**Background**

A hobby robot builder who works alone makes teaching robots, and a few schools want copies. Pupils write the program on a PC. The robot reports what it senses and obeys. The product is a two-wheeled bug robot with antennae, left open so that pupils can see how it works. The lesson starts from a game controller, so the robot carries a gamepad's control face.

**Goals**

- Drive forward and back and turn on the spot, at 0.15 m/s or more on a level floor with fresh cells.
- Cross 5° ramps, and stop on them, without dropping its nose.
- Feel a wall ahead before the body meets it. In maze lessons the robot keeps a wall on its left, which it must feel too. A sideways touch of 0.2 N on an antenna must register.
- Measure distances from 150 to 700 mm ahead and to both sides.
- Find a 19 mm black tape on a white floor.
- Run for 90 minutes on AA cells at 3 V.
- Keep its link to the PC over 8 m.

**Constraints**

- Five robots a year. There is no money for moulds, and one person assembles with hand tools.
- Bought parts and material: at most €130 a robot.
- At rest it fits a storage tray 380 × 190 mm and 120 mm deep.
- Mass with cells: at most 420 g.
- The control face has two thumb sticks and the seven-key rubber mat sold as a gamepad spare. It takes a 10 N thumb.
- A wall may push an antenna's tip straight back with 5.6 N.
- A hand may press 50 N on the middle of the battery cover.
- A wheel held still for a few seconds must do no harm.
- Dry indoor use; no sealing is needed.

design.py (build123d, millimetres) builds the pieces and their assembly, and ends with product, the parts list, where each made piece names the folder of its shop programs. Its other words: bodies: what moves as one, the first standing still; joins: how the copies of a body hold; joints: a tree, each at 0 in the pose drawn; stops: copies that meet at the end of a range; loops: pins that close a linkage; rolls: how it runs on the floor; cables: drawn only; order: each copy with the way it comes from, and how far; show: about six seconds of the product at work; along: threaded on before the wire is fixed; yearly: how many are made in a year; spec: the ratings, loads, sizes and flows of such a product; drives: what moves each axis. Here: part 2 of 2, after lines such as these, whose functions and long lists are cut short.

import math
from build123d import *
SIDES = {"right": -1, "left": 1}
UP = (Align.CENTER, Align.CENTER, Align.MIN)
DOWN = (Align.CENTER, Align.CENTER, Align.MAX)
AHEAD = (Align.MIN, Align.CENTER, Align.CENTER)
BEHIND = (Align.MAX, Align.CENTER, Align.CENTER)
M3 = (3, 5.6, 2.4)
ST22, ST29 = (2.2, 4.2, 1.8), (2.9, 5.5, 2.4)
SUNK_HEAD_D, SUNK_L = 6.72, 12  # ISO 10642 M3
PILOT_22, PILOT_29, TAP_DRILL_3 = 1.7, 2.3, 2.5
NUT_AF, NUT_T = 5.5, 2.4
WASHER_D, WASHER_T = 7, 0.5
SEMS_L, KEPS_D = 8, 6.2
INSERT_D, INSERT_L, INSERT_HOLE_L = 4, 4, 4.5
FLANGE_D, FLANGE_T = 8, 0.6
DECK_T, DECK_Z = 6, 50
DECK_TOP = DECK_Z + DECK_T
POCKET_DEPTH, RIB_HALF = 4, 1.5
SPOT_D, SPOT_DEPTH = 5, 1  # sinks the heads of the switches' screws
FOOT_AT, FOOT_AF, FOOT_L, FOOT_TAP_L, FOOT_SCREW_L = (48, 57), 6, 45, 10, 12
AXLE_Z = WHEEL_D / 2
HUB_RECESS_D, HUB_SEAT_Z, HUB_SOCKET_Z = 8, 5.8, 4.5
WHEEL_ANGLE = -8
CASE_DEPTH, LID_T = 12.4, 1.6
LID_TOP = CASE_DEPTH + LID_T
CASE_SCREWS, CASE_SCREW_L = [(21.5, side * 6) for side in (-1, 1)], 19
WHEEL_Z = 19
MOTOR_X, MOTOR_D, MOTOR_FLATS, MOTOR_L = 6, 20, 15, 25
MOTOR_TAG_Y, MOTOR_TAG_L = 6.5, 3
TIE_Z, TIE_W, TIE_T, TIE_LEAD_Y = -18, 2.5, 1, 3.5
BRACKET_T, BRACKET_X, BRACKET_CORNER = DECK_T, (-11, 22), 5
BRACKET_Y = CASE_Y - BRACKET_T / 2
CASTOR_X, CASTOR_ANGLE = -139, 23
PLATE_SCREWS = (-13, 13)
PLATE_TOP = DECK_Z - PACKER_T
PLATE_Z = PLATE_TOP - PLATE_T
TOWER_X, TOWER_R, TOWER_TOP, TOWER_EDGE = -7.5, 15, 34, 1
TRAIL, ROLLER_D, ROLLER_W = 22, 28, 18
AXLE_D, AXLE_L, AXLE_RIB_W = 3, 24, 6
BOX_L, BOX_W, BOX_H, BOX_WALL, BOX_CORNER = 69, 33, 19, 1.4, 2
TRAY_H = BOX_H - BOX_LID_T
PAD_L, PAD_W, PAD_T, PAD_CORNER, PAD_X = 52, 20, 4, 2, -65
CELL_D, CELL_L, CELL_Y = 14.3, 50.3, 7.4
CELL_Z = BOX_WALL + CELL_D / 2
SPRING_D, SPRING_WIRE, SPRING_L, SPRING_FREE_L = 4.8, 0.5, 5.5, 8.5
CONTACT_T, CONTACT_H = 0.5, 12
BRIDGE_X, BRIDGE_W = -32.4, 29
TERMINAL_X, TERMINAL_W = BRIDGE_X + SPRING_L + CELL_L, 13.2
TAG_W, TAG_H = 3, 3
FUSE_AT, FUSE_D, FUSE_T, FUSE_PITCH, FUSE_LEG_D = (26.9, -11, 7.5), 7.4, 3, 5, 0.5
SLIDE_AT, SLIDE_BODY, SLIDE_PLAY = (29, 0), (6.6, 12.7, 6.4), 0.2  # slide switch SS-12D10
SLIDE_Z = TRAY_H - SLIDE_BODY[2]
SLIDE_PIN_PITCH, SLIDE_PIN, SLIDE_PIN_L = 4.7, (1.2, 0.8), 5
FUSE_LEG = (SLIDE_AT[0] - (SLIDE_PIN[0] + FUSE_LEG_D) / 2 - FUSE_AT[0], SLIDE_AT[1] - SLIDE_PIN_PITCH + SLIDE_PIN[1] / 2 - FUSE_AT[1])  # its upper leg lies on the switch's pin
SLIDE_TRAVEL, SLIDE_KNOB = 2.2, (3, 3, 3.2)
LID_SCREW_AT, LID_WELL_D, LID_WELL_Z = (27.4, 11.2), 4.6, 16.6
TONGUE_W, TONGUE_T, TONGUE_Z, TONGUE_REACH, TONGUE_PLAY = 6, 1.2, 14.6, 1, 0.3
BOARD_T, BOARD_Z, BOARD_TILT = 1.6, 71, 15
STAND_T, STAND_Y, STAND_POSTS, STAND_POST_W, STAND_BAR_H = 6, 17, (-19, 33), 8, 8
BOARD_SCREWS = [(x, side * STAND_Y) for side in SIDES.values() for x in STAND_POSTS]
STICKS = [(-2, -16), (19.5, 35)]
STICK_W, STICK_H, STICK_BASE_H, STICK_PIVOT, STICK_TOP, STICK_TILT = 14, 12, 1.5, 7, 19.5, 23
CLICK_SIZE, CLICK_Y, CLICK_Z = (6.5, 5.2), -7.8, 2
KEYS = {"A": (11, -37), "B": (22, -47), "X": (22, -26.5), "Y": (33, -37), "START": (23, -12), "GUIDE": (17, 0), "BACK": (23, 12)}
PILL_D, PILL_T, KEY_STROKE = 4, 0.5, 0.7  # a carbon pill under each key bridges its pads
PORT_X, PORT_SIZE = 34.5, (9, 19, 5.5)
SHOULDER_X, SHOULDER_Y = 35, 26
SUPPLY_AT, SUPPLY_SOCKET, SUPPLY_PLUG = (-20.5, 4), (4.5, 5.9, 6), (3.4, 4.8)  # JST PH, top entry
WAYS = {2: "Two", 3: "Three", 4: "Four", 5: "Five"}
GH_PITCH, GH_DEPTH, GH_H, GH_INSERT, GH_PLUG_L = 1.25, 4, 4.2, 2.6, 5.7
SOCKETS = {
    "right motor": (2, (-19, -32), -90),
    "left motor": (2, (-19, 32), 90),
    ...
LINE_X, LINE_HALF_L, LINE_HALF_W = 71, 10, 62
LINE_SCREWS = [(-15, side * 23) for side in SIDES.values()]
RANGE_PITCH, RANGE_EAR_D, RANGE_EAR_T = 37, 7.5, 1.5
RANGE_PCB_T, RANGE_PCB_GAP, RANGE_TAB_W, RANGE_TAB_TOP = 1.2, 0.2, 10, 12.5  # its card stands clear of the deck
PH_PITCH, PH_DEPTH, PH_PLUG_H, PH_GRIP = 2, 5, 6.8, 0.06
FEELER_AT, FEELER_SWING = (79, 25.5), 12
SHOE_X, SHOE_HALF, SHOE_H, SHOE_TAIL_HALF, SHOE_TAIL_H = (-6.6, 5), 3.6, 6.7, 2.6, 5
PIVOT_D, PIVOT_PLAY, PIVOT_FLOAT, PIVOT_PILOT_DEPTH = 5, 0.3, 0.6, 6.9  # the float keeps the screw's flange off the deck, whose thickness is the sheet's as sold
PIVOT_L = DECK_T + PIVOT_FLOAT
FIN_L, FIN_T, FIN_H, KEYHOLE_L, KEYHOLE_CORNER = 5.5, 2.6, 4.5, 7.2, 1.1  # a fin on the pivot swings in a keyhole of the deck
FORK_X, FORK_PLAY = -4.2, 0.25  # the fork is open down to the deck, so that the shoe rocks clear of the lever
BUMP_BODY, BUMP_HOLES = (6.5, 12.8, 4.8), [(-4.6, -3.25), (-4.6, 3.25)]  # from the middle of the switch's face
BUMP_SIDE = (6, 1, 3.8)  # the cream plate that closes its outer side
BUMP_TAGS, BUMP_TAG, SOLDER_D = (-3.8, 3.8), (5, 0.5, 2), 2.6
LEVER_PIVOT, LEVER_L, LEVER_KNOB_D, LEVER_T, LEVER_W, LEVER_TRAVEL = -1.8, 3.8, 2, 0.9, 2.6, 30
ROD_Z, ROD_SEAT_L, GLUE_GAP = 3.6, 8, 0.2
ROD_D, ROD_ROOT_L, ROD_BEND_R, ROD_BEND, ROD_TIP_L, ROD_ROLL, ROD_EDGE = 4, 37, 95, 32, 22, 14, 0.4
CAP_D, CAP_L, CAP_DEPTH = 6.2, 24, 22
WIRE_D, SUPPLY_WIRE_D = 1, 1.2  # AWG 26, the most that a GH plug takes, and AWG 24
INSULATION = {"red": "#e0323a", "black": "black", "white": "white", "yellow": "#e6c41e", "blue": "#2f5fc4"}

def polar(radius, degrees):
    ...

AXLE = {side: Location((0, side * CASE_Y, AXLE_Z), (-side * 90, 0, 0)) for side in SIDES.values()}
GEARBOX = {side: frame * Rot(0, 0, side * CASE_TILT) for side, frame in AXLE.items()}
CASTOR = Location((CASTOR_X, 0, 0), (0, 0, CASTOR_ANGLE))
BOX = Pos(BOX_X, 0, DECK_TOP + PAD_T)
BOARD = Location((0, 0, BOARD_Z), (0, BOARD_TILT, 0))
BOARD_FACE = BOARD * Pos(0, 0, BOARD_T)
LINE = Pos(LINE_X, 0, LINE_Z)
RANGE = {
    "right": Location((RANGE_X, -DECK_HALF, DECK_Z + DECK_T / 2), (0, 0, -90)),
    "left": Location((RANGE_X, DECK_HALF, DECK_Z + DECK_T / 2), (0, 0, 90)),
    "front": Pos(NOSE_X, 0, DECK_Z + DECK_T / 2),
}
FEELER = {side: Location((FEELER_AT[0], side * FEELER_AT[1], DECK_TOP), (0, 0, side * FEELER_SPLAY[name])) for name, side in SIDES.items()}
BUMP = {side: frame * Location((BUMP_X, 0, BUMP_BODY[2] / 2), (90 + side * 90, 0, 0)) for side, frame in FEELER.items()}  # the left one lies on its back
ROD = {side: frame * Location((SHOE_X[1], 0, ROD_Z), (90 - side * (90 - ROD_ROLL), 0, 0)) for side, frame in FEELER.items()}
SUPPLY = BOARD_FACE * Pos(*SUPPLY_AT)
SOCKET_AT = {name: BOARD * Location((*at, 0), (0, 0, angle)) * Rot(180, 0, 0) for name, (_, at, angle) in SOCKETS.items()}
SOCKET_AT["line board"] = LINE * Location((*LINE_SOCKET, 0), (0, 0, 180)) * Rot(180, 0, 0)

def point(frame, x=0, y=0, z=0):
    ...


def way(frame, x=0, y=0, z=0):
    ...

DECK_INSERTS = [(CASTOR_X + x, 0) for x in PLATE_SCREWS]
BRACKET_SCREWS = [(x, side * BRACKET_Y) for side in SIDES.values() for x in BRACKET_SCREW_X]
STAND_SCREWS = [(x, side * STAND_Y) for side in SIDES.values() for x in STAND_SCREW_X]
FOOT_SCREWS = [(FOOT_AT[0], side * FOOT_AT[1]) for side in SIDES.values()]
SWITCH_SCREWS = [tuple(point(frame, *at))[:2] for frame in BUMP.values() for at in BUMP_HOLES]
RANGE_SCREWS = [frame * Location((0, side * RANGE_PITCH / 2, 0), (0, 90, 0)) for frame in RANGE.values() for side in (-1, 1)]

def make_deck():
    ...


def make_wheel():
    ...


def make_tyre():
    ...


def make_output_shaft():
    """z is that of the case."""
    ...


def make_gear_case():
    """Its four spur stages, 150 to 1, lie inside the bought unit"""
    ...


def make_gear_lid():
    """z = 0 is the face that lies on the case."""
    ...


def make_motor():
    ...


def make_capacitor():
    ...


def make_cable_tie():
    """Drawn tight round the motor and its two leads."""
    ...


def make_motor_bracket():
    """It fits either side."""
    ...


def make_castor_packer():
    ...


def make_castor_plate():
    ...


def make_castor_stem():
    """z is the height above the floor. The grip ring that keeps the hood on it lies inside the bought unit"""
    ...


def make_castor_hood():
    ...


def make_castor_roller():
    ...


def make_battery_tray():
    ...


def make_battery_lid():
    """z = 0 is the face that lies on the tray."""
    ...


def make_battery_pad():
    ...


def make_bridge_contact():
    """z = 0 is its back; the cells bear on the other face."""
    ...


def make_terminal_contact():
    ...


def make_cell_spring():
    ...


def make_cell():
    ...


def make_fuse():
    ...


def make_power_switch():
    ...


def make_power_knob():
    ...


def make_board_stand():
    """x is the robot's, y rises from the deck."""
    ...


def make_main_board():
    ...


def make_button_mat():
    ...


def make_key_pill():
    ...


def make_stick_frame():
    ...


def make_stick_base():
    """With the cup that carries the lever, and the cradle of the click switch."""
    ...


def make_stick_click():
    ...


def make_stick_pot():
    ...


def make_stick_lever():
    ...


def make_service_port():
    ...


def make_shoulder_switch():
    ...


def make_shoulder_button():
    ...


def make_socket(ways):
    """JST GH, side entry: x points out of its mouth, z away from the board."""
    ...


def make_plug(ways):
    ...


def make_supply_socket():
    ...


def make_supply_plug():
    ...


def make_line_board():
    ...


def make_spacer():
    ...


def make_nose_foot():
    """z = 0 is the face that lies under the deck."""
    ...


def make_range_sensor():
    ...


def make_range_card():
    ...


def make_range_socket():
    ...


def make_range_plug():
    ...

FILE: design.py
def make_bump_switch():
    with BuildPart() as switch:
        Box(*BUMP_BODY, align=BEHIND)
        chamfer(switch.edges().filter_by(Axis.Z, reverse=True), 0.3)
        with Locations((-BUMP_BODY[0] / 2, (BUMP_SIDE[1] - BUMP_BODY[1]) / 2)):
            Box(*BUMP_SIDE, mode=Mode.SUBTRACT)
        with Locations(*BUMP_HOLES):
            Hole(PILOT_22 / 2)
        with BuildSketch(), Locations((LEVER_PIVOT, 0)):  # the window in which the lever swings
            Circle(LEVER_KNOB_D / 2 + 0.03)
            Polygon((-LEVER_T, 0), polar(LEVER_L, -LEVER_TRAVEL - 2), polar(LEVER_L, LEVER_TRAVEL + 2), align=None)
        extrude(amount=LEVER_W / 2 + 0.05, both=True, mode=Mode.SUBTRACT)
    return switch.part


def make_switch_side():
    with BuildPart() as plate:
        Box(*BUMP_SIDE)
    return plate.part


def make_switch_tag():
    """With the solder on its lead."""
    with BuildPart() as tag:
        Box(*BUMP_TAG, align=BEHIND)
        with Locations(Location((SOLDER_D / 2 - BUMP_TAG[0], 0, 0), (0, 90, 0))):
            Sphere(SOLDER_D / 2)
            Cone(SOLDER_D / 2, BUMP_TAG[1] / 2, BUMP_TAG[0] - SOLDER_D / 2, align=UP)
    return tag.part


def make_bump_lever():
    with BuildPart() as lever:
        with Locations((LEVER_PIVOT, 0), (LEVER_PIVOT + LEVER_L, 0)):
            Cylinder(LEVER_KNOB_D / 2, LEVER_W)
        with Locations((LEVER_PIVOT, 0)):
            Box(LEVER_L, LEVER_T, LEVER_W, align=AHEAD)
    return lever.part


def make_antenna_shoe():
    """z = 0 is the face that lies on the deck."""
    waist = SHOE_X[1] - ROD_SEAT_L
    with BuildPart() as shoe:
        with BuildSketch():
            flank = [(SHOE_X[1], SHOE_HALF), (waist, SHOE_HALF), (SHOE_X[0], SHOE_TAIL_HALF)]
            Polygon(*flank, *[(x, -y) for x, y in flank[::-1]], align=None)
        extrude(amount=SHOE_H)
        with BuildSketch(Plane.XZ):  # its tail falls to the switch
            Polygon((waist, SHOE_H), (SHOE_X[0], SHOE_H), (SHOE_X[0], SHOE_TAIL_H), align=None)
        extrude(amount=SHOE_HALF, both=True, mode=Mode.SUBTRACT)
        chamfer(shoe.edges().group_by(Axis.Z)[-1].filter_by(Axis.X), 1)
        Cylinder(PIVOT_D / 2, PIVOT_L, align=DOWN)
        chamfer(shoe.edges().group_by(Axis.Z)[0], 0.4)
        Box(FIN_L, FIN_T, FIN_H, align=(Align.MAX, Align.CENTER, Align.MAX))
        with Locations(Location((0, 0, -PIVOT_L), (180, 0, 0))):
            Hole(PILOT_22 / 2, PIVOT_PILOT_DEPTH)
        with BuildSketch(), Locations((FORK_X - LEVER_L, 0)):  # the fork; its round root keeps the fin tied to both prongs
            SlotOverall(2 * LEVER_L, LEVER_KNOB_D + FORK_PLAY)
        extrude(amount=SHOE_H, mode=Mode.SUBTRACT)
        with Locations(Location((SHOE_X[1], 0, ROD_Z), (0, 90, 0))):
            Cylinder((ROD_D + GLUE_GAP) / 2, ROD_SEAT_L, align=DOWN, mode=Mode.SUBTRACT)
    return shoe.part


def rod_path():
    with BuildLine() as path:
        root = Line((-ROD_SEAT_L, 0), (ROD_ROOT_L, 0))
        bend = JernArc(root @ 1, root % 1, ROD_BEND_R, ROD_BEND)
        PolarLine(bend @ 1, ROD_TIP_L, ROD_BEND)
    return path.wire()


def rod_tip():
    return Location(rod_path() @ 1, (0, 0, ROD_BEND))


def make_antenna_rod():
    """x = 0 is the mouth of the shoe."""
    with BuildPart() as rod:
        with BuildSketch(Plane.YZ.offset(-ROD_SEAT_L)):
            Circle(ROD_D / 2)
        sweep(path=rod_path())
        chamfer(rod.faces().filter_by(GeomType.PLANE).edges(), ROD_EDGE)
    return rod.part


def make_antenna_cap():
    """x = 0 is the tip of the rod."""
    with BuildPart() as cap:
        with Locations(Location((-CAP_DEPTH, 0, 0), (0, 90, 0))):
            Cylinder(CAP_D / 2, CAP_L, align=UP)
        fillet(cap.edges().filter_by(GeomType.CIRCLE).sort_by(Axis.X)[-1], 2)
        with Locations(Rot(0, 90, 0)):
            Cylinder((ROD_D + GLUE_GAP) / 2, CAP_DEPTH, align=DOWN, mode=Mode.SUBTRACT)
        chamfer(cap.faces().sort_by(Axis.X)[0].inner_wires()[0].edges(), ROD_EDGE)
    return cap.part


def make_screw(size, length, pointed=False):
    thread, head_d, head_h = size
    with BuildPart() as screw:
        Cylinder(head_d / 2, head_h, align=UP)
        fillet(screw.edges().filter_by(GeomType.CIRCLE).sort_by(Axis.Z)[-1], 0.5 * head_h)
        tip_l, tip_r = (0.8 * thread, 0.1 * thread) if pointed else (0.12 * thread, 0.38 * thread)
        Cylinder(thread / 2, length - tip_l, align=DOWN)
        with Locations((0, 0, -length)):
            Cone(tip_r, thread / 2, tip_l, align=UP)
        with Locations((0, 0, head_h)), PolarLocations(0, 2, angular_range=180):
            Box(0.5 * head_d, 0.12 * head_d, 0.55 * head_h, align=DOWN, mode=Mode.SUBTRACT)
    return screw.part


def make_sunk_screw():
    head_h = (SUNK_HEAD_D - M3[0]) / 2
    with BuildPart() as screw:
        Cylinder(M3[0] / 2, SUNK_L, align=DOWN)
        chamfer(screw.edges().group_by(Axis.Z)[0], 0.3)
        Cone(M3[0] / 2, SUNK_HEAD_D / 2, head_h, align=DOWN)
        with BuildSketch():
            RegularPolygon(1, 6, major_radius=False)
        extrude(amount=-1.3, mode=Mode.SUBTRACT)
    return screw.part


def make_sems_screw(length):
    """z = 0 is the face of its captive washer."""
    with BuildPart() as screw:
        add(Pos(0, 0, WASHER_T) * make_screw(M3, length))
        Cylinder(WASHER_D / 2, WASHER_T, align=UP)
    return screw.part


def make_flange_screw():
    with BuildPart() as screw:
        add(make_screw(ST22, 6.5, True))
        Cylinder(FLANGE_D / 2, FLANGE_T, align=UP)
    return screw.part


def make_insert():
    with BuildPart() as insert:
        Cylinder(INSERT_D / 2, INSERT_L, align=DOWN)
        Hole(M3[0] / 2)
    return insert.part


def make_keps_nut():
    """z = 0 is the face of its captive washer."""
    with BuildPart() as nut:
        with BuildSketch():
            RegularPolygon(NUT_AF / 2, 6, major_radius=False)
        extrude(amount=WASHER_T + NUT_T)
        Cylinder(KEPS_D / 2, WASHER_T, align=UP)
        Hole(M3[0] / 2)
    return nut.part


def make_dowel(diameter, length):
    with BuildPart() as dowel:
        Cylinder(diameter / 2, length, align=UP)
        chamfer(dowel.edges().filter_by(GeomType.CIRCLE), 0.1 * diameter)
    return dowel.part


if __name__ == "__main__":
    flip, along_x, upright = Rot(180, 0, 0), Rot(0, 90, 0), Rot(0, 90, 0) * Rot(0, 0, 90)
    boxes = list(GEARBOX.values())
    hubs = [frame * Rot(0, 0, WHEEL_ANGLE) for frame in AXLE.values()]
    sticks = [BOARD_FACE * Pos(*at) for at in STICKS]
    shoulders = [BOARD_FACE * Pos(SHOULDER_X, side * SHOULDER_Y) for side in SIDES.values()]
    slide_at = BOX * Pos(*SLIDE_AT, SLIDE_Z)
    sockets_of = lambda ways: [frame for name, frame in SOCKET_AT.items() if SOCKETS[name.removesuffix(" board")][0] == ways]

    wheel, tyre, case, lid, bracket = make_wheel(), make_tyre(), make_gear_case(), make_gear_lid(), make_motor_bracket()
    motor, output, capacitor = make_motor(), make_output_shaft(), make_capacitor()
    terminal, spring, cell, stand, spacer = make_terminal_contact(), make_cell_spring(), make_cell(), make_board_stand(), make_spacer()
    stick_frame, stick_base, stick_click, stick_pot, stick_lever = make_stick_frame(), make_stick_base(), make_stick_click(), make_stick_pot(), make_stick_lever()
    shoulder_switch, shoulder_button = make_shoulder_switch(), make_shoulder_button()
    socket, plug = ({ways: make(ways) for ways in WAYS} for make in (make_socket, make_plug))
    sensor, sensor_card, sensor_socket, sensor_plug = make_range_sensor(), make_range_card(), make_range_socket(), make_range_plug()
    bump, lever, shoe, rod, cap = make_bump_switch(), make_bump_lever(), make_antenna_shoe(), make_antenna_rod(), make_antenna_cap()
    small_screw, switch_screw, case_screw, edge_screw = (make_screw(size, length, True) for size, length in ((ST22, 6.5), (ST22, 9.5), (ST22, CASE_SCREW_L), (ST29, 9.5)))
    line_screw, sems_screw, sunk_screw, flange_screw, nut, insert = make_screw(M3, 20), make_sems_screw(SEMS_L), make_sunk_screw(), make_flange_screw(), make_keps_nut(), make_insert()
    tie, switch_side, switch_tag, pill = make_cable_tie(), make_switch_side(), make_switch_tag(), make_key_pill()
    foot, foot_screw = make_nose_foot(), make_screw(M3, FOOT_SCREW_L)

    assembly = Compound(children=[
        Pos(0, 0, DECK_Z) * make_deck(),  # Deck-1
        *[Pos(*at, DECK_Z) * flip * insert for at in DECK_INSERTS],  # Thread insert
        *[hub * Pos(0, 0, WHEEL_Z) * wheel for hub in hubs],  # Wheel
        *[hub * Pos(0, 0, WHEEL_Z) * tyre for hub in hubs],  # Tyre
        *[hub * Pos(0, 0, WHEEL_Z + HUB_SEAT_Z) * small_screw for hub in hubs],  # Wheel screw
        *[hub * output for hub in hubs],  # Output shaft
        *[frame * case for frame in boxes],  # Gear case
        *[frame * Pos(0, 0, CASE_DEPTH) * lid for frame in boxes],  # Gear lid
        *[frame * Pos(MOTOR_X, 0) * motor for frame in boxes],  # Motor
        *[frame * Pos(MOTOR_X, 0, -MOTOR_L - 2) * capacitor for frame in boxes],  # Motor capacitor
        *[frame * Pos(MOTOR_X, 0, TIE_Z) * tie for frame in boxes],  # Cable tie
        *[frame * Pos(*at, LID_TOP) * case_screw for frame in boxes for at in CASE_SCREWS],  # Case screw
        *[Location((0, side * BRACKET_Y + BRACKET_T / 2, AXLE_Z), (90, 0, 0)) * bracket for side in SIDES.values()],  # Motor bracket
        *[Pos(*at, DECK_TOP) * sunk_screw for at in BRACKET_SCREWS],  # Bracket screw
        *[Pos(*at, DECK_Z) * foot for at in FOOT_SCREWS],  # Nose foot
        *[Pos(*at, DECK_TOP) * foot_screw for at in FOOT_SCREWS],  # Foot screw
        Pos(CASTOR_X, 0, PLATE_TOP) * make_castor_packer(),  # Castor packer-1
        Pos(CASTOR_X, 0, PLATE_Z) * make_castor_plate(),  # Castor plate-1
        *[Pos(CASTOR_X + x, 0, PLATE_Z) * flip * sems_screw for x in PLATE_SCREWS],  # Plate screw
        Pos(CASTOR_X, 0) * make_castor_stem(),  # Castor stem-1
        CASTOR * make_castor_hood(),  # Castor hood-1
        CASTOR * Location((-TRAIL, 0, ROLLER_D / 2), (-90, 0, 0)) * make_castor_roller(),  # Castor roller-1
        CASTOR * Location((-TRAIL, -AXLE_L / 2, ROLLER_D / 2), (-90, 0, 0)) * make_dowel(AXLE_D, AXLE_L),  # Castor pin-1
        Pos(PAD_X, 0, DECK_TOP) * make_battery_pad(),  # Battery pad-1
        BOX * make_battery_tray(),  # Battery tray-1
        BOX * Pos(0, 0, TRAY_H) * make_battery_lid(),  # Battery lid-1
        BOX * Pos(*LID_SCREW_AT, LID_WELL_Z) * small_screw,  # Lid screw-1
        BOX * Pos(BRIDGE_X - CONTACT_T, 0, BOX_WALL) * upright * make_bridge_contact(),  # Bridge contact-1
        *[BOX * Location((TERMINAL_X + CONTACT_T, side * CELL_Y, BOX_WALL), (0, 0, 180)) * upright * terminal for side in SIDES.values()],  # Terminal contact
        *[BOX * Pos(x, y, CELL_Z) * along_x * spring for x, y in ((TERMINAL_X - SPRING_L, -CELL_Y), (BRIDGE_X, CELL_Y))],  # Cell spring
        BOX * Location((BRIDGE_X + CELL_L, -CELL_Y, CELL_Z), (0, -90, 0)) * cell,  # Cell-1
        BOX * Pos(TERMINAL_X - CELL_L, CELL_Y, CELL_Z) * along_x * cell,  # Cell-2
        slide_at * make_power_switch(),  # Power switch-1
        slide_at * Pos(0, -SLIDE_TRAVEL / 2, SLIDE_BODY[2]) * make_power_knob(),  # Power knob-1
        BOX * Pos(*FUSE_AT) * make_fuse(),  # Fuse-1
        *[Location((0, side * STAND_Y + STAND_T / 2, DECK_TOP), (90, 0, 0)) * stand for side in SIDES.values()],  # Board stand
        *[Pos(*at, DECK_Z + POCKET_DEPTH) * flip * edge_screw for at in STAND_SCREWS],  # Stand screw
        BOARD * make_main_board(),  # Main board-1
        *[BOARD_FACE * Pos(*at) * small_screw for at in BOARD_SCREWS],  # Board screw
        BOARD_FACE * make_button_mat(),  # Button mat-1
        *[BOARD_FACE * Pos(*at, KEY_STROKE) * pill for at in KEYS.values()],  # Key pill
        *[at * stick_frame for at in sticks],  # Stick frame
        *[at * stick_base for at in sticks],  # Stick base
        *[at * Pos(0, CLICK_Y, CLICK_Z) * stick_click for at in sticks],  # Stick click switch
        *[at * Rot(0, 0, angle) * Pos(STICK_W / 2, 0) * stick_pot for at in sticks for angle in (0, 90)],  # Stick potentiometer
        *[at * Pos(0, 0, STICK_PIVOT) * stick_lever for at in sticks],  # Stick lever
        BOARD_FACE * Pos(PORT_X, 0) * make_service_port(),  # Service port-1
        *[at * shoulder_switch for at in shoulders],  # Shoulder switch
        *[at * Pos(2.25, 0, 3.8) * along_x * shoulder_button for at in shoulders],  # Shoulder button
        SUPPLY * make_supply_socket(),  # Supply socket-1
        SUPPLY * make_supply_plug(),  # Supply plug-1
        *[at * socket[2] for at in sockets_of(2)],  # Two-way socket
        *[at * plug[2] for at in sockets_of(2)],  # Two-way plug
        *[at * socket[3] for at in sockets_of(3)],  # Three-way socket
        *[at * plug[3] for at in sockets_of(3)],  # Three-way plug
        *[at * socket[4] for at in sockets_of(4)],  # Four-way socket
        *[at * plug[4] for at in sockets_of(4)],  # Four-way plug
        *[at * socket[5] for at in sockets_of(5)],  # Five-way socket
        *[at * plug[5] for at in sockets_of(5)],  # Five-way plug
        LINE * make_line_board(),  # Line board-1
        *[LINE * Pos(*at, BOARD_T) * spacer for at in LINE_SCREWS],  # Spacer
        *[Pos(LINE_X + x, y, DECK_TOP) * line_screw for x, y in LINE_SCREWS],  # Line screw
        *[LINE * Pos(*at) * flip * nut for at in LINE_SCREWS],  # Line nut
        *[frame * sensor for frame in RANGE.values()],  # Range sensor
        *[frame * sensor_card for frame in RANGE.values()],  # Range sensor card
        *[frame * sensor_socket for frame in RANGE.values()],  # Range sensor socket
        *[frame * sensor_plug for frame in RANGE.values()],  # Range plug
        *[frame * Pos(0, 0, RANGE_EAR_T) * edge_screw for frame in RANGE_SCREWS],  # Sensor screw
        *[frame * bump for frame in BUMP.values()],  # Bump switch
        *[frame * lever for frame in BUMP.values()],  # Bump lever
        *[frame * Pos(-BUMP_BODY[0] / 2, (BUMP_SIDE[1] - BUMP_BODY[1]) / 2) * switch_side for frame in BUMP.values()],  # Bump switch side
        *[frame * Pos(-BUMP_BODY[0], y) * switch_tag for frame in BUMP.values() for y in BUMP_TAGS],  # Bump switch tag
        *[Pos(*at, DECK_Z + SPOT_DEPTH) * flip * switch_screw for at in SWITCH_SCREWS],  # Switch screw
        *[frame * shoe for frame in FEELER.values()],  # Antenna shoe
        *[frame * Pos(0, 0, -PIVOT_L) * flip * flange_screw for frame in FEELER.values()],  # Pivot screw
        *[frame * rod for frame in ROD.values()],  # Antenna rod
        *[frame * rod_tip() * cap for frame in ROD.values()],  # Antenna cap
    ])


def made(folder, material, finish, **more):
    return {"folder": folder, "material": material, "finish": finish, **more}


def bought(name, finish, **more):
    return {"bought": name, "finish": finish, **more}


GEARMOTOR = "brushed DC gear motor 150:1, size 130, offset plastic case, 3 V, 2 W, 60 rpm, stall 0.17 N m at 0.7 A, 7 mm double-flat shaft"
ROBOT_WHEEL = "hobby robot wheel 69 x 8 with rubber tyre, for a 7 mm double-flat shaft"
SWIVEL_CASTOR = "hooded swivel castor, roller 28, on a grip-ring stem with plate 38 x 38"
BATTERY_BOX = f"closed battery holder for 2 x AA, 69 x 33 x 19, with slide switch 2 A with detent, and springs 1 N/mm, {SPRING_FREE_L} mm free"
BUTTON_MAT = "spare silicone button mat of a gamepad, seven keys with carbon pills"
STICK = "thumb stick unit 2 x 10k with click switch, spring centred"
SENSOR = "infrared range sensor Sharp GP2Y0A21, 5 V 30 mA"
BUMP_SWITCH = "subminiature two-way lever detector switch, spring centred, 0.7 N, closes 8 deg to either side, 30 deg of travel, 30 V 0.1 A"
SHOULDER_SWITCH = "right-angle tactile switch 12 V 50 mA"

PIECES = {
    "Deck": made("deck", "ABS", "black plastic"),
    "Motor bracket": made("motor_bracket", "ABS", "black plastic"),
    "Board stand": made("board_stand", "ABS", "black plastic"),
    "Castor packer": made("castor_packer", "ABS", "white plastic"),
    "Battery pad": made("battery_pad", "foam", "black foam"),
    "Main board": made("main_board", "FR4", "#1f8a4c plastic"),
    "Line board": made("line_board", "FR4", "#1f8a4c plastic"),
    "Antenna shoe": made("antenna_shoe", "PA12", "black plastic"),
    "Antenna rod": made("antenna_rod", "PA6-GF30", "black plastic"),
    "Antenna cap": made("antenna_cap", "PA12", "black plastic"),
    "Gear case": bought(GEARMOTOR, "#f0ebe0 plastic", material="ABS", grams=10),  # with its gears
    "Gear lid": bought(GEARMOTOR, "#f0ebe0 plastic", material="ABS", grams=1.5),
    "Motor": bought(GEARMOTOR, "steel", grams=17),
    "Output shaft": bought(GEARMOTOR, "white plastic", material="acetal (POM)", grams=1),
    "Wheel": bought(ROBOT_WHEEL, "black plastic", material="ABS", grams=9.8),
    "Tyre": bought(ROBOT_WHEEL, "black rubber", material="rubber NR", grams=5.2),
    "Castor plate": bought(SWIVEL_CASTOR, "zinc steel", material="steel DC01", grams=15.7),
    "Castor stem": bought(SWIVEL_CASTOR, "zinc steel", material="cold-heading steel C10C", grams=9.5),
    "Castor hood": bought(SWIVEL_CASTOR, "black plastic", material="ABS", grams=9.5),
    "Castor roller": bought(SWIVEL_CASTOR, "black plastic", material="PP", grams=3.6),
    "Castor pin": bought(SWIVEL_CASTOR, "steel", grams=1.3),
    "Battery tray": bought(BATTERY_BOX, "black plastic", material="ABS", grams=8.8),
    "Battery lid": bought(BATTERY_BOX, "black plastic", material="ABS", grams=3.6),
    "Bridge contact": bought(BATTERY_BOX, "nickel", material="brass C260", grams=1.6),
    "Terminal contact": bought(BATTERY_BOX, "nickel", material="brass C260", grams=0.7),
    "Cell spring": bought(BATTERY_BOX, "nickel", material="spring steel", grams=0.1),
    "Power switch": bought(BATTERY_BOX, "steel", grams=1.5),
    "Power knob": bought(BATTERY_BOX, "black plastic", grams=0.1),
    "Button mat": bought(BUTTON_MAT, "#dcdce6 plastic", material="silicone", grams=1.8),
    "Key pill": bought(BUTTON_MAT, "black rubber", material="silicone", grams=0.01),
    "Motor capacitor": bought("ceramic capacitor 100 nF 50 V", "#c98a3c plastic", grams=0.2),
    "Cell": {"bought": "CELL AA", "grams": 23},
    "Fuse": bought("resettable fuse, radial PTC, 1.1 A hold, 2.2 A trip, 30 V", "#d9a520 plastic", grams=0.4),
    "Stick frame": bought(STICK, "nickel", grams=2.2),
    "Stick base": bought(STICK, "white plastic", grams=1),
    "Stick click switch": bought(STICK, "black plastic", grams=0.2),
    "Stick potentiometer": bought(STICK, "#3c4660 plastic", grams=0.4),
    "Stick lever": bought(STICK, "#787d8c plastic", grams=0.5),
    "Service port": bought("six-way shielded data socket", "nickel", grams=1.5),
    "Shoulder switch": bought(SHOULDER_SWITCH, "black plastic", grams=0.4),
    "Shoulder button": bought(SHOULDER_SWITCH, "white plastic", grams=0.05),
    **{f"{word}-way socket": bought(f"socket connector JST SM0{ways}B-GHS-TB, 1 A", "white plastic", grams=0.2) for ways, word in WAYS.items()},
    **{f"{word}-way plug": bought(f"plug connector JST GHR-0{ways}V-S, 1 A", "white plastic", grams=0.1) for ways, word in WAYS.items()},
    "Supply socket": bought("socket connector JST B2B-PH-K-S, 2 A", "white plastic", grams=0.2),
    "Supply plug": bought("plug connector JST PHR-2, 2 A", "white plastic", grams=0.1),
    "Range sensor": bought(SENSOR, "black plastic", grams=2.6),
    "Range sensor card": bought(SENSOR, "#1f7a44 plastic", grams=0.8),
    "Range sensor socket": bought(SENSOR, "white plastic", grams=0.2),
    "Range plug": bought("plug connector JST PHR-3, 2 A", "white plastic", grams=0.2),
    "Bump switch": bought(BUMP_SWITCH, "black plastic", material="PA6", grams=0.5),
    "Bump switch side": bought(BUMP_SWITCH, "#f4ecc8 plastic", material="PA6", grams=0.03),
    "Bump switch tag": bought(BUMP_SWITCH, "nickel", material="brass C260", grams=0.05),
    "Bump lever": bought(BUMP_SWITCH, "black plastic", grams=0.05),
    "Spacer": bought("nylon spacer 3.2 x 6 x 8", "black plastic", material="PA6", grams=0.2),
    "Nose foot": bought(f"nylon standoff M3 x {FOOT_L}, hexagon {FOOT_AF}, tapped at both ends", "black plastic", material="PA6", grams=1.4, threads=[{"male": False, "d": 3, "pitch": 0.5, "from": [0, 0, z], "to": [0, 0, z - FOOT_TAP_L]} for z in (0, FOOT_TAP_L - FOOT_L)]),
    "Cable tie": bought("nylon cable tie 2.5 x 100", "black plastic", material="PA6", grams=0.2),
    "Plate screw": bought(f"sems screw M3 x {SEMS_L}, pan head, captive toothed washer", "zinc steel", grams=0.9, threads=[{"male": True, "d": 3, "pitch": 0.5, "from": [0, 0, 0], "to": [0, 0, WASHER_T - SEMS_L]}]),
    "Pivot screw": bought("flange-head tapping screw 2.2 x 6.5, flange 8", "zinc steel", grams=0.5, threads=[{"male": True, "d": 2.2, "pitch": -1, "from": [0, 0, 0], "to": [0, 0, -6.5]}]),
    "Thread insert": {"bought": "INSERT M3x4"},
    "Line nut": bought("keps nut M3, captive toothed washer", "zinc steel", grams=0.45, threads=[{"male": False, "d": 3, "pitch": 0.5, "from": [0, 0, 0], "to": [0, 0, WASHER_T + NUT_T]}]),
    "Bracket screw": bought(f"ISO10642 M3x{SUNK_L}", "blackened steel"),
    "Line screw": bought("ISO7045 M3x20", "blackened steel"),
    "Foot screw": bought(f"ISO7045 M3x{FOOT_SCREW_L}", "blackened steel"),
    "Switch screw": bought("TAPPING 2.2x9.5", "blackened steel"),
    "Wheel screw": {"bought": "TAPPING 2.2x6.5"},
    "Board screw": {"bought": "TAPPING 2.2x6.5"},
    "Case screw": bought(f"TAPPING 2.2x{CASE_SCREW_L}", "blackened steel"),
    "Lid screw": bought("TAPPING 2.2x6.5", "blackened steel"),
    "Sensor screw": bought("TAPPING 2.9x9.5", "blackened steel"),
    "Stand screw": {"bought": "TAPPING 2.9x9.5"},
}


def copies(name, *numbers):
    return [f"{name}-{n}" for n in numbers]


def put(names, way_in, travel):
    return {"put": names, "from": [round(v, 4) for v in way_in], "travel": travel}


def wire(colour, start, *rest, d=WIRE_D):
    """A lead from one (point, way) through plain points to another (point, way)."""
    spots = [Vector(start[0]), *map(Vector, rest[:-1]), Vector(rest[-1][0])]
    ways = [Vector(start[1]), *((b - a).normalized() + (c - b).normalized() for a, b, c in zip(spots, spots[1:], spots[2:])), Vector(rest[-1][1])]
    return {"d": d, "finish": f"{INSULATION[colour]} plastic", "through": [["chassis", list(spot), list(along.normalized())] for spot, along in zip(spots, ways)]}


def pins(name):
    """Where the leads leave a plug, and which way."""
    frame, ways = SOCKET_AT[name], SOCKETS[name.removesuffix(" board")][0]
    return [(point(frame, GH_PLUG_L - GH_INSERT, GH_PITCH * (k - (ways - 1) / 2), 1.9), way(frame, 1)) for k in range(ways)]


def harness(colours, starts, route, ends):
    """Leads that run side by side along one route."""
    middle = [sum((spot for spot, _ in row), Vector()) / len(row) for row in (starts, ends)]
    leads = []
    for colour, start, end in zip(colours, starts, ends):
        near, far = start[0] - middle[0], (end[0] - middle[1]).normalized() * (start[0] - middle[0]).length if (end[0] - middle[1]).length > 0.1 else Vector()
        shares = [(k + 1) / (len(route) + 1) for k in range(len(route))]
        leads.append(wire(colour, start, *(Vector(spot) + near * (1 - share) + far * share for spot, share in zip(route, shares)), end))
    return leads


def mirrored(route, side):
    return [(x, side * y, z) for x, y, z in route]


def range_pins(name):
    return [(point(RANGE[name], RANGE_PCB_T + 2.4, k * PH_PITCH, RANGE_TAB_TOP - PH_DEPTH + PH_PLUG_H), Vector(0, 0, -1)) for k in (-1, 0, 1)]


def bump_tags(side):
    return [(point(BUMP[side], -BUMP_BODY[0] - BUMP_TAG[0], y), way(BUMP[side], 1)) for y in BUMP_TAGS]


def motor_leads(name, side):
    """Red goes to the upper tag on both sides: the motors face away from each other, so both wheels then roll forward."""
    can, flank, tag_z = GEARBOX[side] * Pos(MOTOR_X, 0), -(MOTOR_FLATS + WIRE_D) / 2, 0.5 - MOTOR_L - MOTOR_TAG_L
    ties = [(point(can, flank, up * TIE_LEAD_Y, TIE_Z + TIE_W), way(can, z=-1)) for up in (-side, side)]
    leads = harness(("red", "black"), pins(f"{name} motor"), mirrored(MOTOR_ROUTE, side), ties)
    for lead, up in zip(leads, (-side, side)):
        lead["through"] += [["chassis", list(point(can, *spot)), list(way(can, *along).normalized())] for spot, along in (
            ((flank, up * TIE_LEAD_Y, TIE_Z - TIE_W), (0, 0, -1)),
            ((flank, up * (TIE_LEAD_Y + 0.5), tag_z + 2.5), (0, up * 0.2, -1)),
            ((-1, up * MOTOR_TAG_Y, tag_z), (0.9, up * 0.2, 0.5)),
        )]
    return leads


def supply_pin(side):
    return point(SUPPLY, 0, side * PH_PITCH / 2, SUPPLY_SOCKET[2] - PH_DEPTH + PH_PLUG_H), way(SUPPLY, z=-1)


def cell_tag(side):
    return point(BOX, TERMINAL_X + CONTACT_T, side * CELL_Y, BOX_WALL + CONTACT_H + TAG_H / 2), (1, 0, 0)


def slide_pin(y):
    return point(BOX, SLIDE_AT[0], SLIDE_AT[1] + y, SLIDE_Z - 3.1)


FUSE_OUTLET = point(BOX * Pos(*FUSE_AT), *FUSE_LEG, -FUSE_PITCH / 2)
MOTOR_ROUTE = [(-22, 41, 68), (-31, 38, 61), (-41, 33, 61), (-49, 36, 63), (-53, 40, 55), (-52, 37, 43), (-43, 30, 35), (-28, 31, 34), (-15, 35, 35), (-7, 36.5, 35)]

# Supply rails and what hangs on them:
#   3 V, two AA cells, 0.6 A running, 1.7 A peak: cells > slide switch (the hard stop; it cuts both drives) > 1.1 A resettable fuse, all in the box > two-way PH plug, red and black > polarity guard on the main board
#   5 V, 0.09 A mean: step-up converter on the main board, which runs from cells down to 1 V, with 220 uF for the sensors' pulses
#   3.3 V, 40 mA: a second step-up converter, for controller, radio and line board alone
#   right and left motor, 3 V, 0.7 A stalled: a 1.8 A H-bridge each, forward, back and braking, with its own cut-out; two-way plug, red and black
#   right, left and front range sensor, 5 V, 30 mA each: an analogue input each, through a divider; three-way plug, red, black and white
#   right and left bump switch: a button input each, which it closes to ground at a bump from either side; four-way plug, red and black in its middle ways
#   line board, 3.3 V, 10 mA: clock and data light its lamps in turn, and an analogue input reads the floor; five-way plugs, red, black, white, yellow and blue
#   radio, 3.3 V, 14 mA: nRF24L01+ on the main board; its partner is a bought nRF24LU1+ USB stick, plugged into the PC that runs the program
CABLES = [
    wire("red", cell_tag(1), point(BOX, 26.6, CELL_Y, 12.8), point(BOX, 26.6, 6.4, 9.4), point(BOX, 26.8, 2.6, 8), (slide_pin(0) + Vector(-SLIDE_PIN[0] / 2, 0, 0), (0.7, -0.7, 0))),
    wire("red", (FUSE_OUTLET, (0, 1, 0)), point(BOX, 31.6, -0.6, 5), point(BOX, 33.2, 0, 5), point(BOX, 35, 0, 5), point(BOX, 38, -1.2, 5), (-27, -6, 65), (-27, -24, 64), (-22, -42, 62), (-17, -46, 69), (-21, -40, 78), (-20, -29, 82), (-19, -19, 84),
         (-29, -14, 88), (-35, -9, 97), (-28, -5, 104), (-18, -1, 102), (-15.5, 2.5, 94), supply_pin(-1), d=SUPPLY_WIRE_D),
    wire("black", cell_tag(-1), *(Vector(cell_tag(-1)[0]) + Vector(x, y, 0) for x, y in ((8.5, 0), (11, 0.2))), (-27.5, -3, 74.5), (-28, 14, 74), (-26, 24, 82), (-18, 24, 95), (-14, 18, 103), (-14, 11, 101), (-15.5, 6, 93), supply_pin(1), d=SUPPLY_WIRE_D),
    *(lead for name, side in SIDES.items() for lead in motor_leads(name, side)),
    *harness(("red", "black"), pins("right bump")[1:3], [(-17, -45, 68), (-13, -50, 61), (-2, -46, 58), (18, -46, 57.5), (36, -51, 57.5), (46, -42, 58), (50, -29, 61), (55, -23, 60.5)], bump_tags(-1)),
    *harness(("red", "black"), pins("left bump")[1:3], [(-17, 45, 68), (-13, 50, 61), (-2, 46, 58), (18, 38, 58), (34, 31, 59), (45, 20, 62), (55, 15.5, 61)], bump_tags(1)),
    *harness(("red", "black", "white"), pins("right range"), [(20, -60, 64), (32, -60, 63), (43, -56, 68), (46, -56, 78), (50, -61, 82), (54, -66, 76)], range_pins("right")),
    *harness(("red", "black", "white"), pins("left range"), [(20, 60, 64), (31, 61, 64), (42, 62, 68), (51, 66, 73)], range_pins("left")),
    *harness(("red", "black", "white"), pins("front range"), [(32, -55, 60.5), (40, -51, 60), (47, -34, 59.5), (57, -22, 64), (67, -13, 67), (77, -5, 71), (84, -1, 73)], range_pins("front")),
    *harness(("red", "black", "white", "yellow", "blue"), pins("line"), [(-12, -56, 68), (-5, -60, 65), (8, -58, 63), (19, -56, 59), (26, -56, 52.5), (32, -56, 48.3), (41, -51, 44), (51, -43, 39)], [(spot, -along) for spot, along in pins("line board")]),
]

X, Y, Z = Vector(1, 0, 0), Vector(0, 1, 0), Vector(0, 0, 1)
NORMAL = way(BOARD, z=1)
SOCKET_COPIES = {}
for name in SOCKET_AT:
    word = WAYS[SOCKETS[name.removesuffix(" board")][0]]
    number = 1 + sum(socket.startswith(word) for socket, _ in SOCKET_COPIES.values())
    SOCKET_COPIES[name] = f"{word}-way socket-{number}", f"{word}-way plug-{number}"

INSERTS, PILLS = copies("Thread insert", *range(1, len(DECK_INSERTS) + 1)), copies("Key pill", *range(1, len(KEYS) + 1))

BODIES = {
    "chassis": ["Deck-1"],
    "castor": ["Castor hood-1", "Castor pin-1"],
    "roller": ["Castor roller-1"],
    "power knob": ["Power knob-1"],
}
JOINS = [
    ["Battery pad-1", "Deck-1", "glue"], ["Battery tray-1", "Battery pad-1", "glue"],  # by the acrylic adhesive on both faces of the foam
    ["Castor pin-1", "Castor hood-1", "press"], ["Fuse-1", "Power switch-1", "solder"],
    *([insert, "Deck-1", "press"] for insert in INSERTS),
    ["Button mat-1", "Main board-1", "snap"], ["Service port-1", "Main board-1", "solder"], ["Supply socket-1", "Main board-1", "solder"], ["Supply plug-1", "Supply socket-1", "press"],
    *([socket, "Line board-1" if name == "line board" else "Main board-1", "solder"] for name, (socket, _) in SOCKET_COPIES.items()),
    *([plug, socket, "snap"] for socket, plug in SOCKET_COPIES.values()),
    *([f"Range plug-{n}", f"Range sensor socket-{n}", "press"] for n in (1, 2, 3)),
]
JOINTS = [
    {"name": "castor swivel", "type": "hinge", "on": "chassis", "moves": "castor", "at": [CASTOR_X, 0, TOWER_TOP], "axis": [0, 0, 1], "holds_by": "load"},
    {"name": "castor roller", "type": "hinge", "on": "castor", "moves": "roller", "at": list(point(CASTOR, -TRAIL, 0, ROLLER_D / 2)), "axis": list(way(CASTOR, y=1))},
    {"name": "power", "type": "slide", "on": "chassis", "moves": "power knob", "at": list(point(BOX, *SLIDE_AT, TRAY_H)), "axis": [0, 1, 0], "range": [0, SLIDE_TRAVEL], "holds_by": ["Power knob-1", "Power switch-1"]},
]
STALL_TORQUE = 0.17
LOOPS, DRIVES, GEARBOX_STEPS, FEELER_STEPS, WHEEL_STEPS, STICK_STEPS = [], [], [], [], [], []

for n, (name, side) in enumerate(SIDES.items(), 1):
    pair, out = (2 * n - 1, 2 * n), side * Y
    BODIES |= {
        f"{name} wheel": [f"Wheel-{n}", f"Tyre-{n}", f"Wheel screw-{n}", f"Output shaft-{n}"],
        f"{name} antenna": [f"Antenna shoe-{n}", f"Pivot screw-{n}", f"Antenna rod-{n}", f"Antenna cap-{n}"],
        f"{name} bump lever": [f"Bump lever-{n}"],
        f"{name} stick": [f"Stick lever-{n}"],
    }
    JOINS += [
        [f"Motor capacitor-{n}", f"Motor-{n}", "solder"], [f"Cable tie-{n}", f"Motor-{n}", "tie"],
        [f"Antenna rod-{n}", f"Antenna shoe-{n}", "glue"], [f"Antenna cap-{n}", f"Antenna rod-{n}", "glue"],  # two-part epoxy on the roughened rod; a block under the cap sets its roll
        [f"Stick frame-{n}", "Main board-1", "solder"], [f"Shoulder switch-{n}", "Main board-1", "solder"],
    ]
    # 9000 rpm free and 1.75 mN m stalled, through 150 to 1 at 65 % efficiency; either way round. The controller ramps it to full speed over 0.2 s, so that the tail stays down
    DRIVES.append({"joint": f"{name} wheel", "by": [f"Gear case-{n}", f"Output shaft-{n}"], "rated": 0.04, "peak": STALL_TORQUE, "speed": 360})
    JOINTS += [
        {"name": f"{name} wheel", "type": "hinge", "on": "chassis", "moves": f"{name} wheel", "at": list(point(AXLE[side], z=LID_TOP)), "axis": [0, 1, 0]},
        {"name": f"{name} antenna", "type": "hinge", "on": "chassis", "moves": f"{name} antenna", "at": list(point(FEELER[side])), "axis": [0, 0, side], "range": [-FEELER_SWING, FEELER_SWING], "holds_by": "load"},  # the switch's spring centres it
        {"name": f"{name} bump lever", "type": "hinge", "on": "chassis", "moves": f"{name} bump lever", "at": list(point(BUMP[side], LEVER_PIVOT)), "axis": [0, 0, side]},
        {"name": f"{name} stick", "type": "ball", "on": "chassis", "moves": f"{name} stick", "at": list(point(BOARD_FACE, *STICKS[n - 1], STICK_PIVOT)), "axis": list(NORMAL), "range": [-STICK_TILT, STICK_TILT], "holds_by": "hand"},  # a sprung gimbal that also clicks, and can't turn about its own axis
    ]
    LOOPS.append({"between": [f"{name} antenna", f"{name} bump lever"], "type": "slot", "at": list(point(BUMP[side], LEVER_PIVOT + LEVER_L)), "axis": [0, 0, 1], "along": list(way(FEELER[side], 1))})
    GEARBOX_STEPS += [
        {"group": f"{name} gearmotor", "steps": [{"put": [f"Gear case-{n}", f"Gear lid-{n}", f"Motor-{n}", f"Output shaft-{n}"]}, put([f"Motor capacitor-{n}"], -out, 10)]},
        put([f"@{name} gearmotor"], out, 60), put(copies("Case screw", *pair), out, 25), {"put": [f"Cable tie-{n}"], "in_place": "tied"},
    ]
    FEELER_STEPS += [
        {"group": f"{name} rod", "steps": [{"put": [f"Antenna rod-{n}"]}, put([f"Antenna cap-{n}"], way(ROD[side], *polar(1, ROD_BEND)), CAP_L)]},
        {"group": f"{name} feeler", "steps": [{"put": [f"Antenna shoe-{n}"]}, put([f"@{name} rod"], way(FEELER[side], 1), 12)]},
        put([f"@{name} feeler"], Z, 20), put([f"Pivot screw-{n}"], -Z, 12),
        put([f"Bump switch-{n}", f"Bump lever-{n}", f"Bump switch side-{n}", *copies("Bump switch tag", *pair)], Z, 15), put(copies("Switch screw", *pair), -Z, 20),
    ]
    WHEEL_STEPS += [put([f"Wheel-{n}", f"Tyre-{n}"], out, 20), put([f"Wheel screw-{n}"], out, 12)]
    STICK_STEPS += [
        put([f"Stick base-{n}", f"Stick frame-{n}", f"Stick click switch-{n}", f"Stick lever-{n}", *copies("Stick potentiometer", *pair)], NORMAL, 20),
        put([f"Shoulder switch-{n}", f"Shoulder button-{n}"], NORMAL, 20),
    ]

ORDER = [
    {"put": ["Deck-1"]}, put(INSERTS, -Z, 10),
    put(copies("Board stand", 1, 2), Z, 20), put(copies("Stand screw", 1, 2, 3, 4), -Z, 20),
    put(copies("Motor bracket", 1, 2), -Z, 20), put(copies("Bracket screw", 1, 2, 3, 4), Z, 20),
    put(copies("Nose foot", 1, 2), -Z, 20), put(copies("Foot screw", 1, 2), Z, 20),
    *GEARBOX_STEPS,
    put(["Castor packer-1"], -Z, 10), put(["Castor plate-1", "Castor stem-1"], -Z, 10), put(copies("Plate screw", 1, 2), -Z, 35),
    put(["Castor hood-1", "Castor roller-1", "Castor pin-1"], -Z, 20),  # the hood clicks onto its stem
    *FEELER_STEPS,
    {"group": "line sensor", "steps": [{"put": ["Line board-1"]}, put([SOCKET_COPIES["line board"][0]], -Z, 10), put([SOCKET_COPIES["line board"][1]], -X, 10)]},
    put(copies("Line screw", 1, 2), Z, 25), put(copies("Spacer", 1, 2), -Z, 20), put(["@line sensor"], -Z, 20), put(copies("Line nut", 1, 2), -Z, 10),
    *(step for n, frame in enumerate(RANGE.values(), 1) for step in (
        put([f"Range sensor-{n}", f"Range sensor card-{n}", f"Range sensor socket-{n}"], way(frame, 1), 20),
        put(copies("Sensor screw", 2 * n - 1, 2 * n), way(frame, 1), 25), put([f"Range plug-{n}"], Z, 10))),
    {"group": "fused switch", "steps": [{"put": ["Power switch-1", "Power knob-1"]}, put(["Fuse-1"], -Y, 10)]},  # the box's switch is lifted out to take the fuse
    {"group": "battery box", "steps": [{"put": ["Battery tray-1", "Bridge contact-1", *copies("Terminal contact", 1, 2), *copies("Cell spring", 1, 2)]}, put(["@fused switch"], Z, 20)]},
    put(["Battery pad-1"], Z, 10), put(["@battery box"], Z, 20),
    {"group": "main board", "steps": [
        {"put": ["Main board-1"]}, put([SOCKET_COPIES[name][0] for name in SOCKETS], -NORMAL, 10),
        *STICK_STEPS, put(["Service port-1", "Supply socket-1"], NORMAL, 20), put(["Button mat-1", *PILLS], NORMAL, 20),
        *(put([SOCKET_COPIES[name][1]], way(SOCKET_AT[name], 1), 8) for name in SOCKETS),
    ]},
    put(["@main board"], NORMAL, 30), put(copies("Board screw", 1, 2, 3, 4), NORMAL, 25), put(["Supply plug-1"], NORMAL, 10),
    *WHEEL_STEPS,
    put(copies("Cell", 1, 2), Z, 25), {"put": ["Battery lid-1"], "path": [[TONGUE_REACH + 0.05, 0, 0], [0, 0, 15]]}, put(["Lid screw-1"], Z, 15),
]

product = {
    "name": "Two-wheeled bug robot with antennae",
    "yearly": 5,  # a hobbyist's build, and a few copies for schools
    "pieces": PIECES,
    "bodies": BODIES,
    "joins": JOINS,
    "joints": JOINTS,
    "loops": LOOPS,
    "drives": DRIVES,
    "stops": [{"joint": f"{name} antenna", "at": at, "between": [f"Antenna shoe-{n}", "Deck-1"]} for n, name in enumerate(SIDES, 1) for at in (-FEELER_SWING, FEELER_SWING)],
    "rolls": {"along": [1, 0, 0], "wheels": [["right wheel", "Tyre-1"], ["left wheel", "Tyre-2"], ["castor roller", "Castor roller-1"]]},
    "cables": CABLES,
    "order": ORDER,
    "show": [
        {"move": {"castor swivel": -CASTOR_ANGLE}, "seconds": 0.3},
        {"move": {"roll": 280}, "seconds": 1.5},
        {"move": {"roll": 300, "right antenna": FEELER_SWING, "left antenna": FEELER_SWING}, "seconds": 0.3},
        {"move": {"roll": 280, "right antenna": 0, "left antenna": 0}, "seconds": 0.3},
        {"move": {"roll": 200, "castor swivel": -180 - CASTOR_ANGLE}, "seconds": 0.6},
        {"move": {"roll": 80}, "seconds": 0.7},
        {"move": {"roll": 160, "castor swivel": -CASTOR_ANGLE}, "seconds": 0.6},
        {"move": {"roll": 340}, "seconds": 1},
        {"move": {"roll": 370, "left antenna": -FEELER_SWING}, "seconds": 0.3},
        {"move": {"roll": 400, "left antenna": 0}, "seconds": 0.3},
    ],
    "spec": {"grams": 388, "volts": 3, "ip": 0, "loads": [
        *({"joint": f"{name} wheel", "newton_metres": STALL_TORQUE} for name in SIDES),
        *({"on": f"Antenna cap-{n}", "newtons": 5.6, "way": [-1, 0, 0]} for n in (1, 2)),  # a wall met at full speed
        {"on": "Battery lid-1", "newtons": 50, "way": [0, 0, -1]},  # a hand
    ]},
}
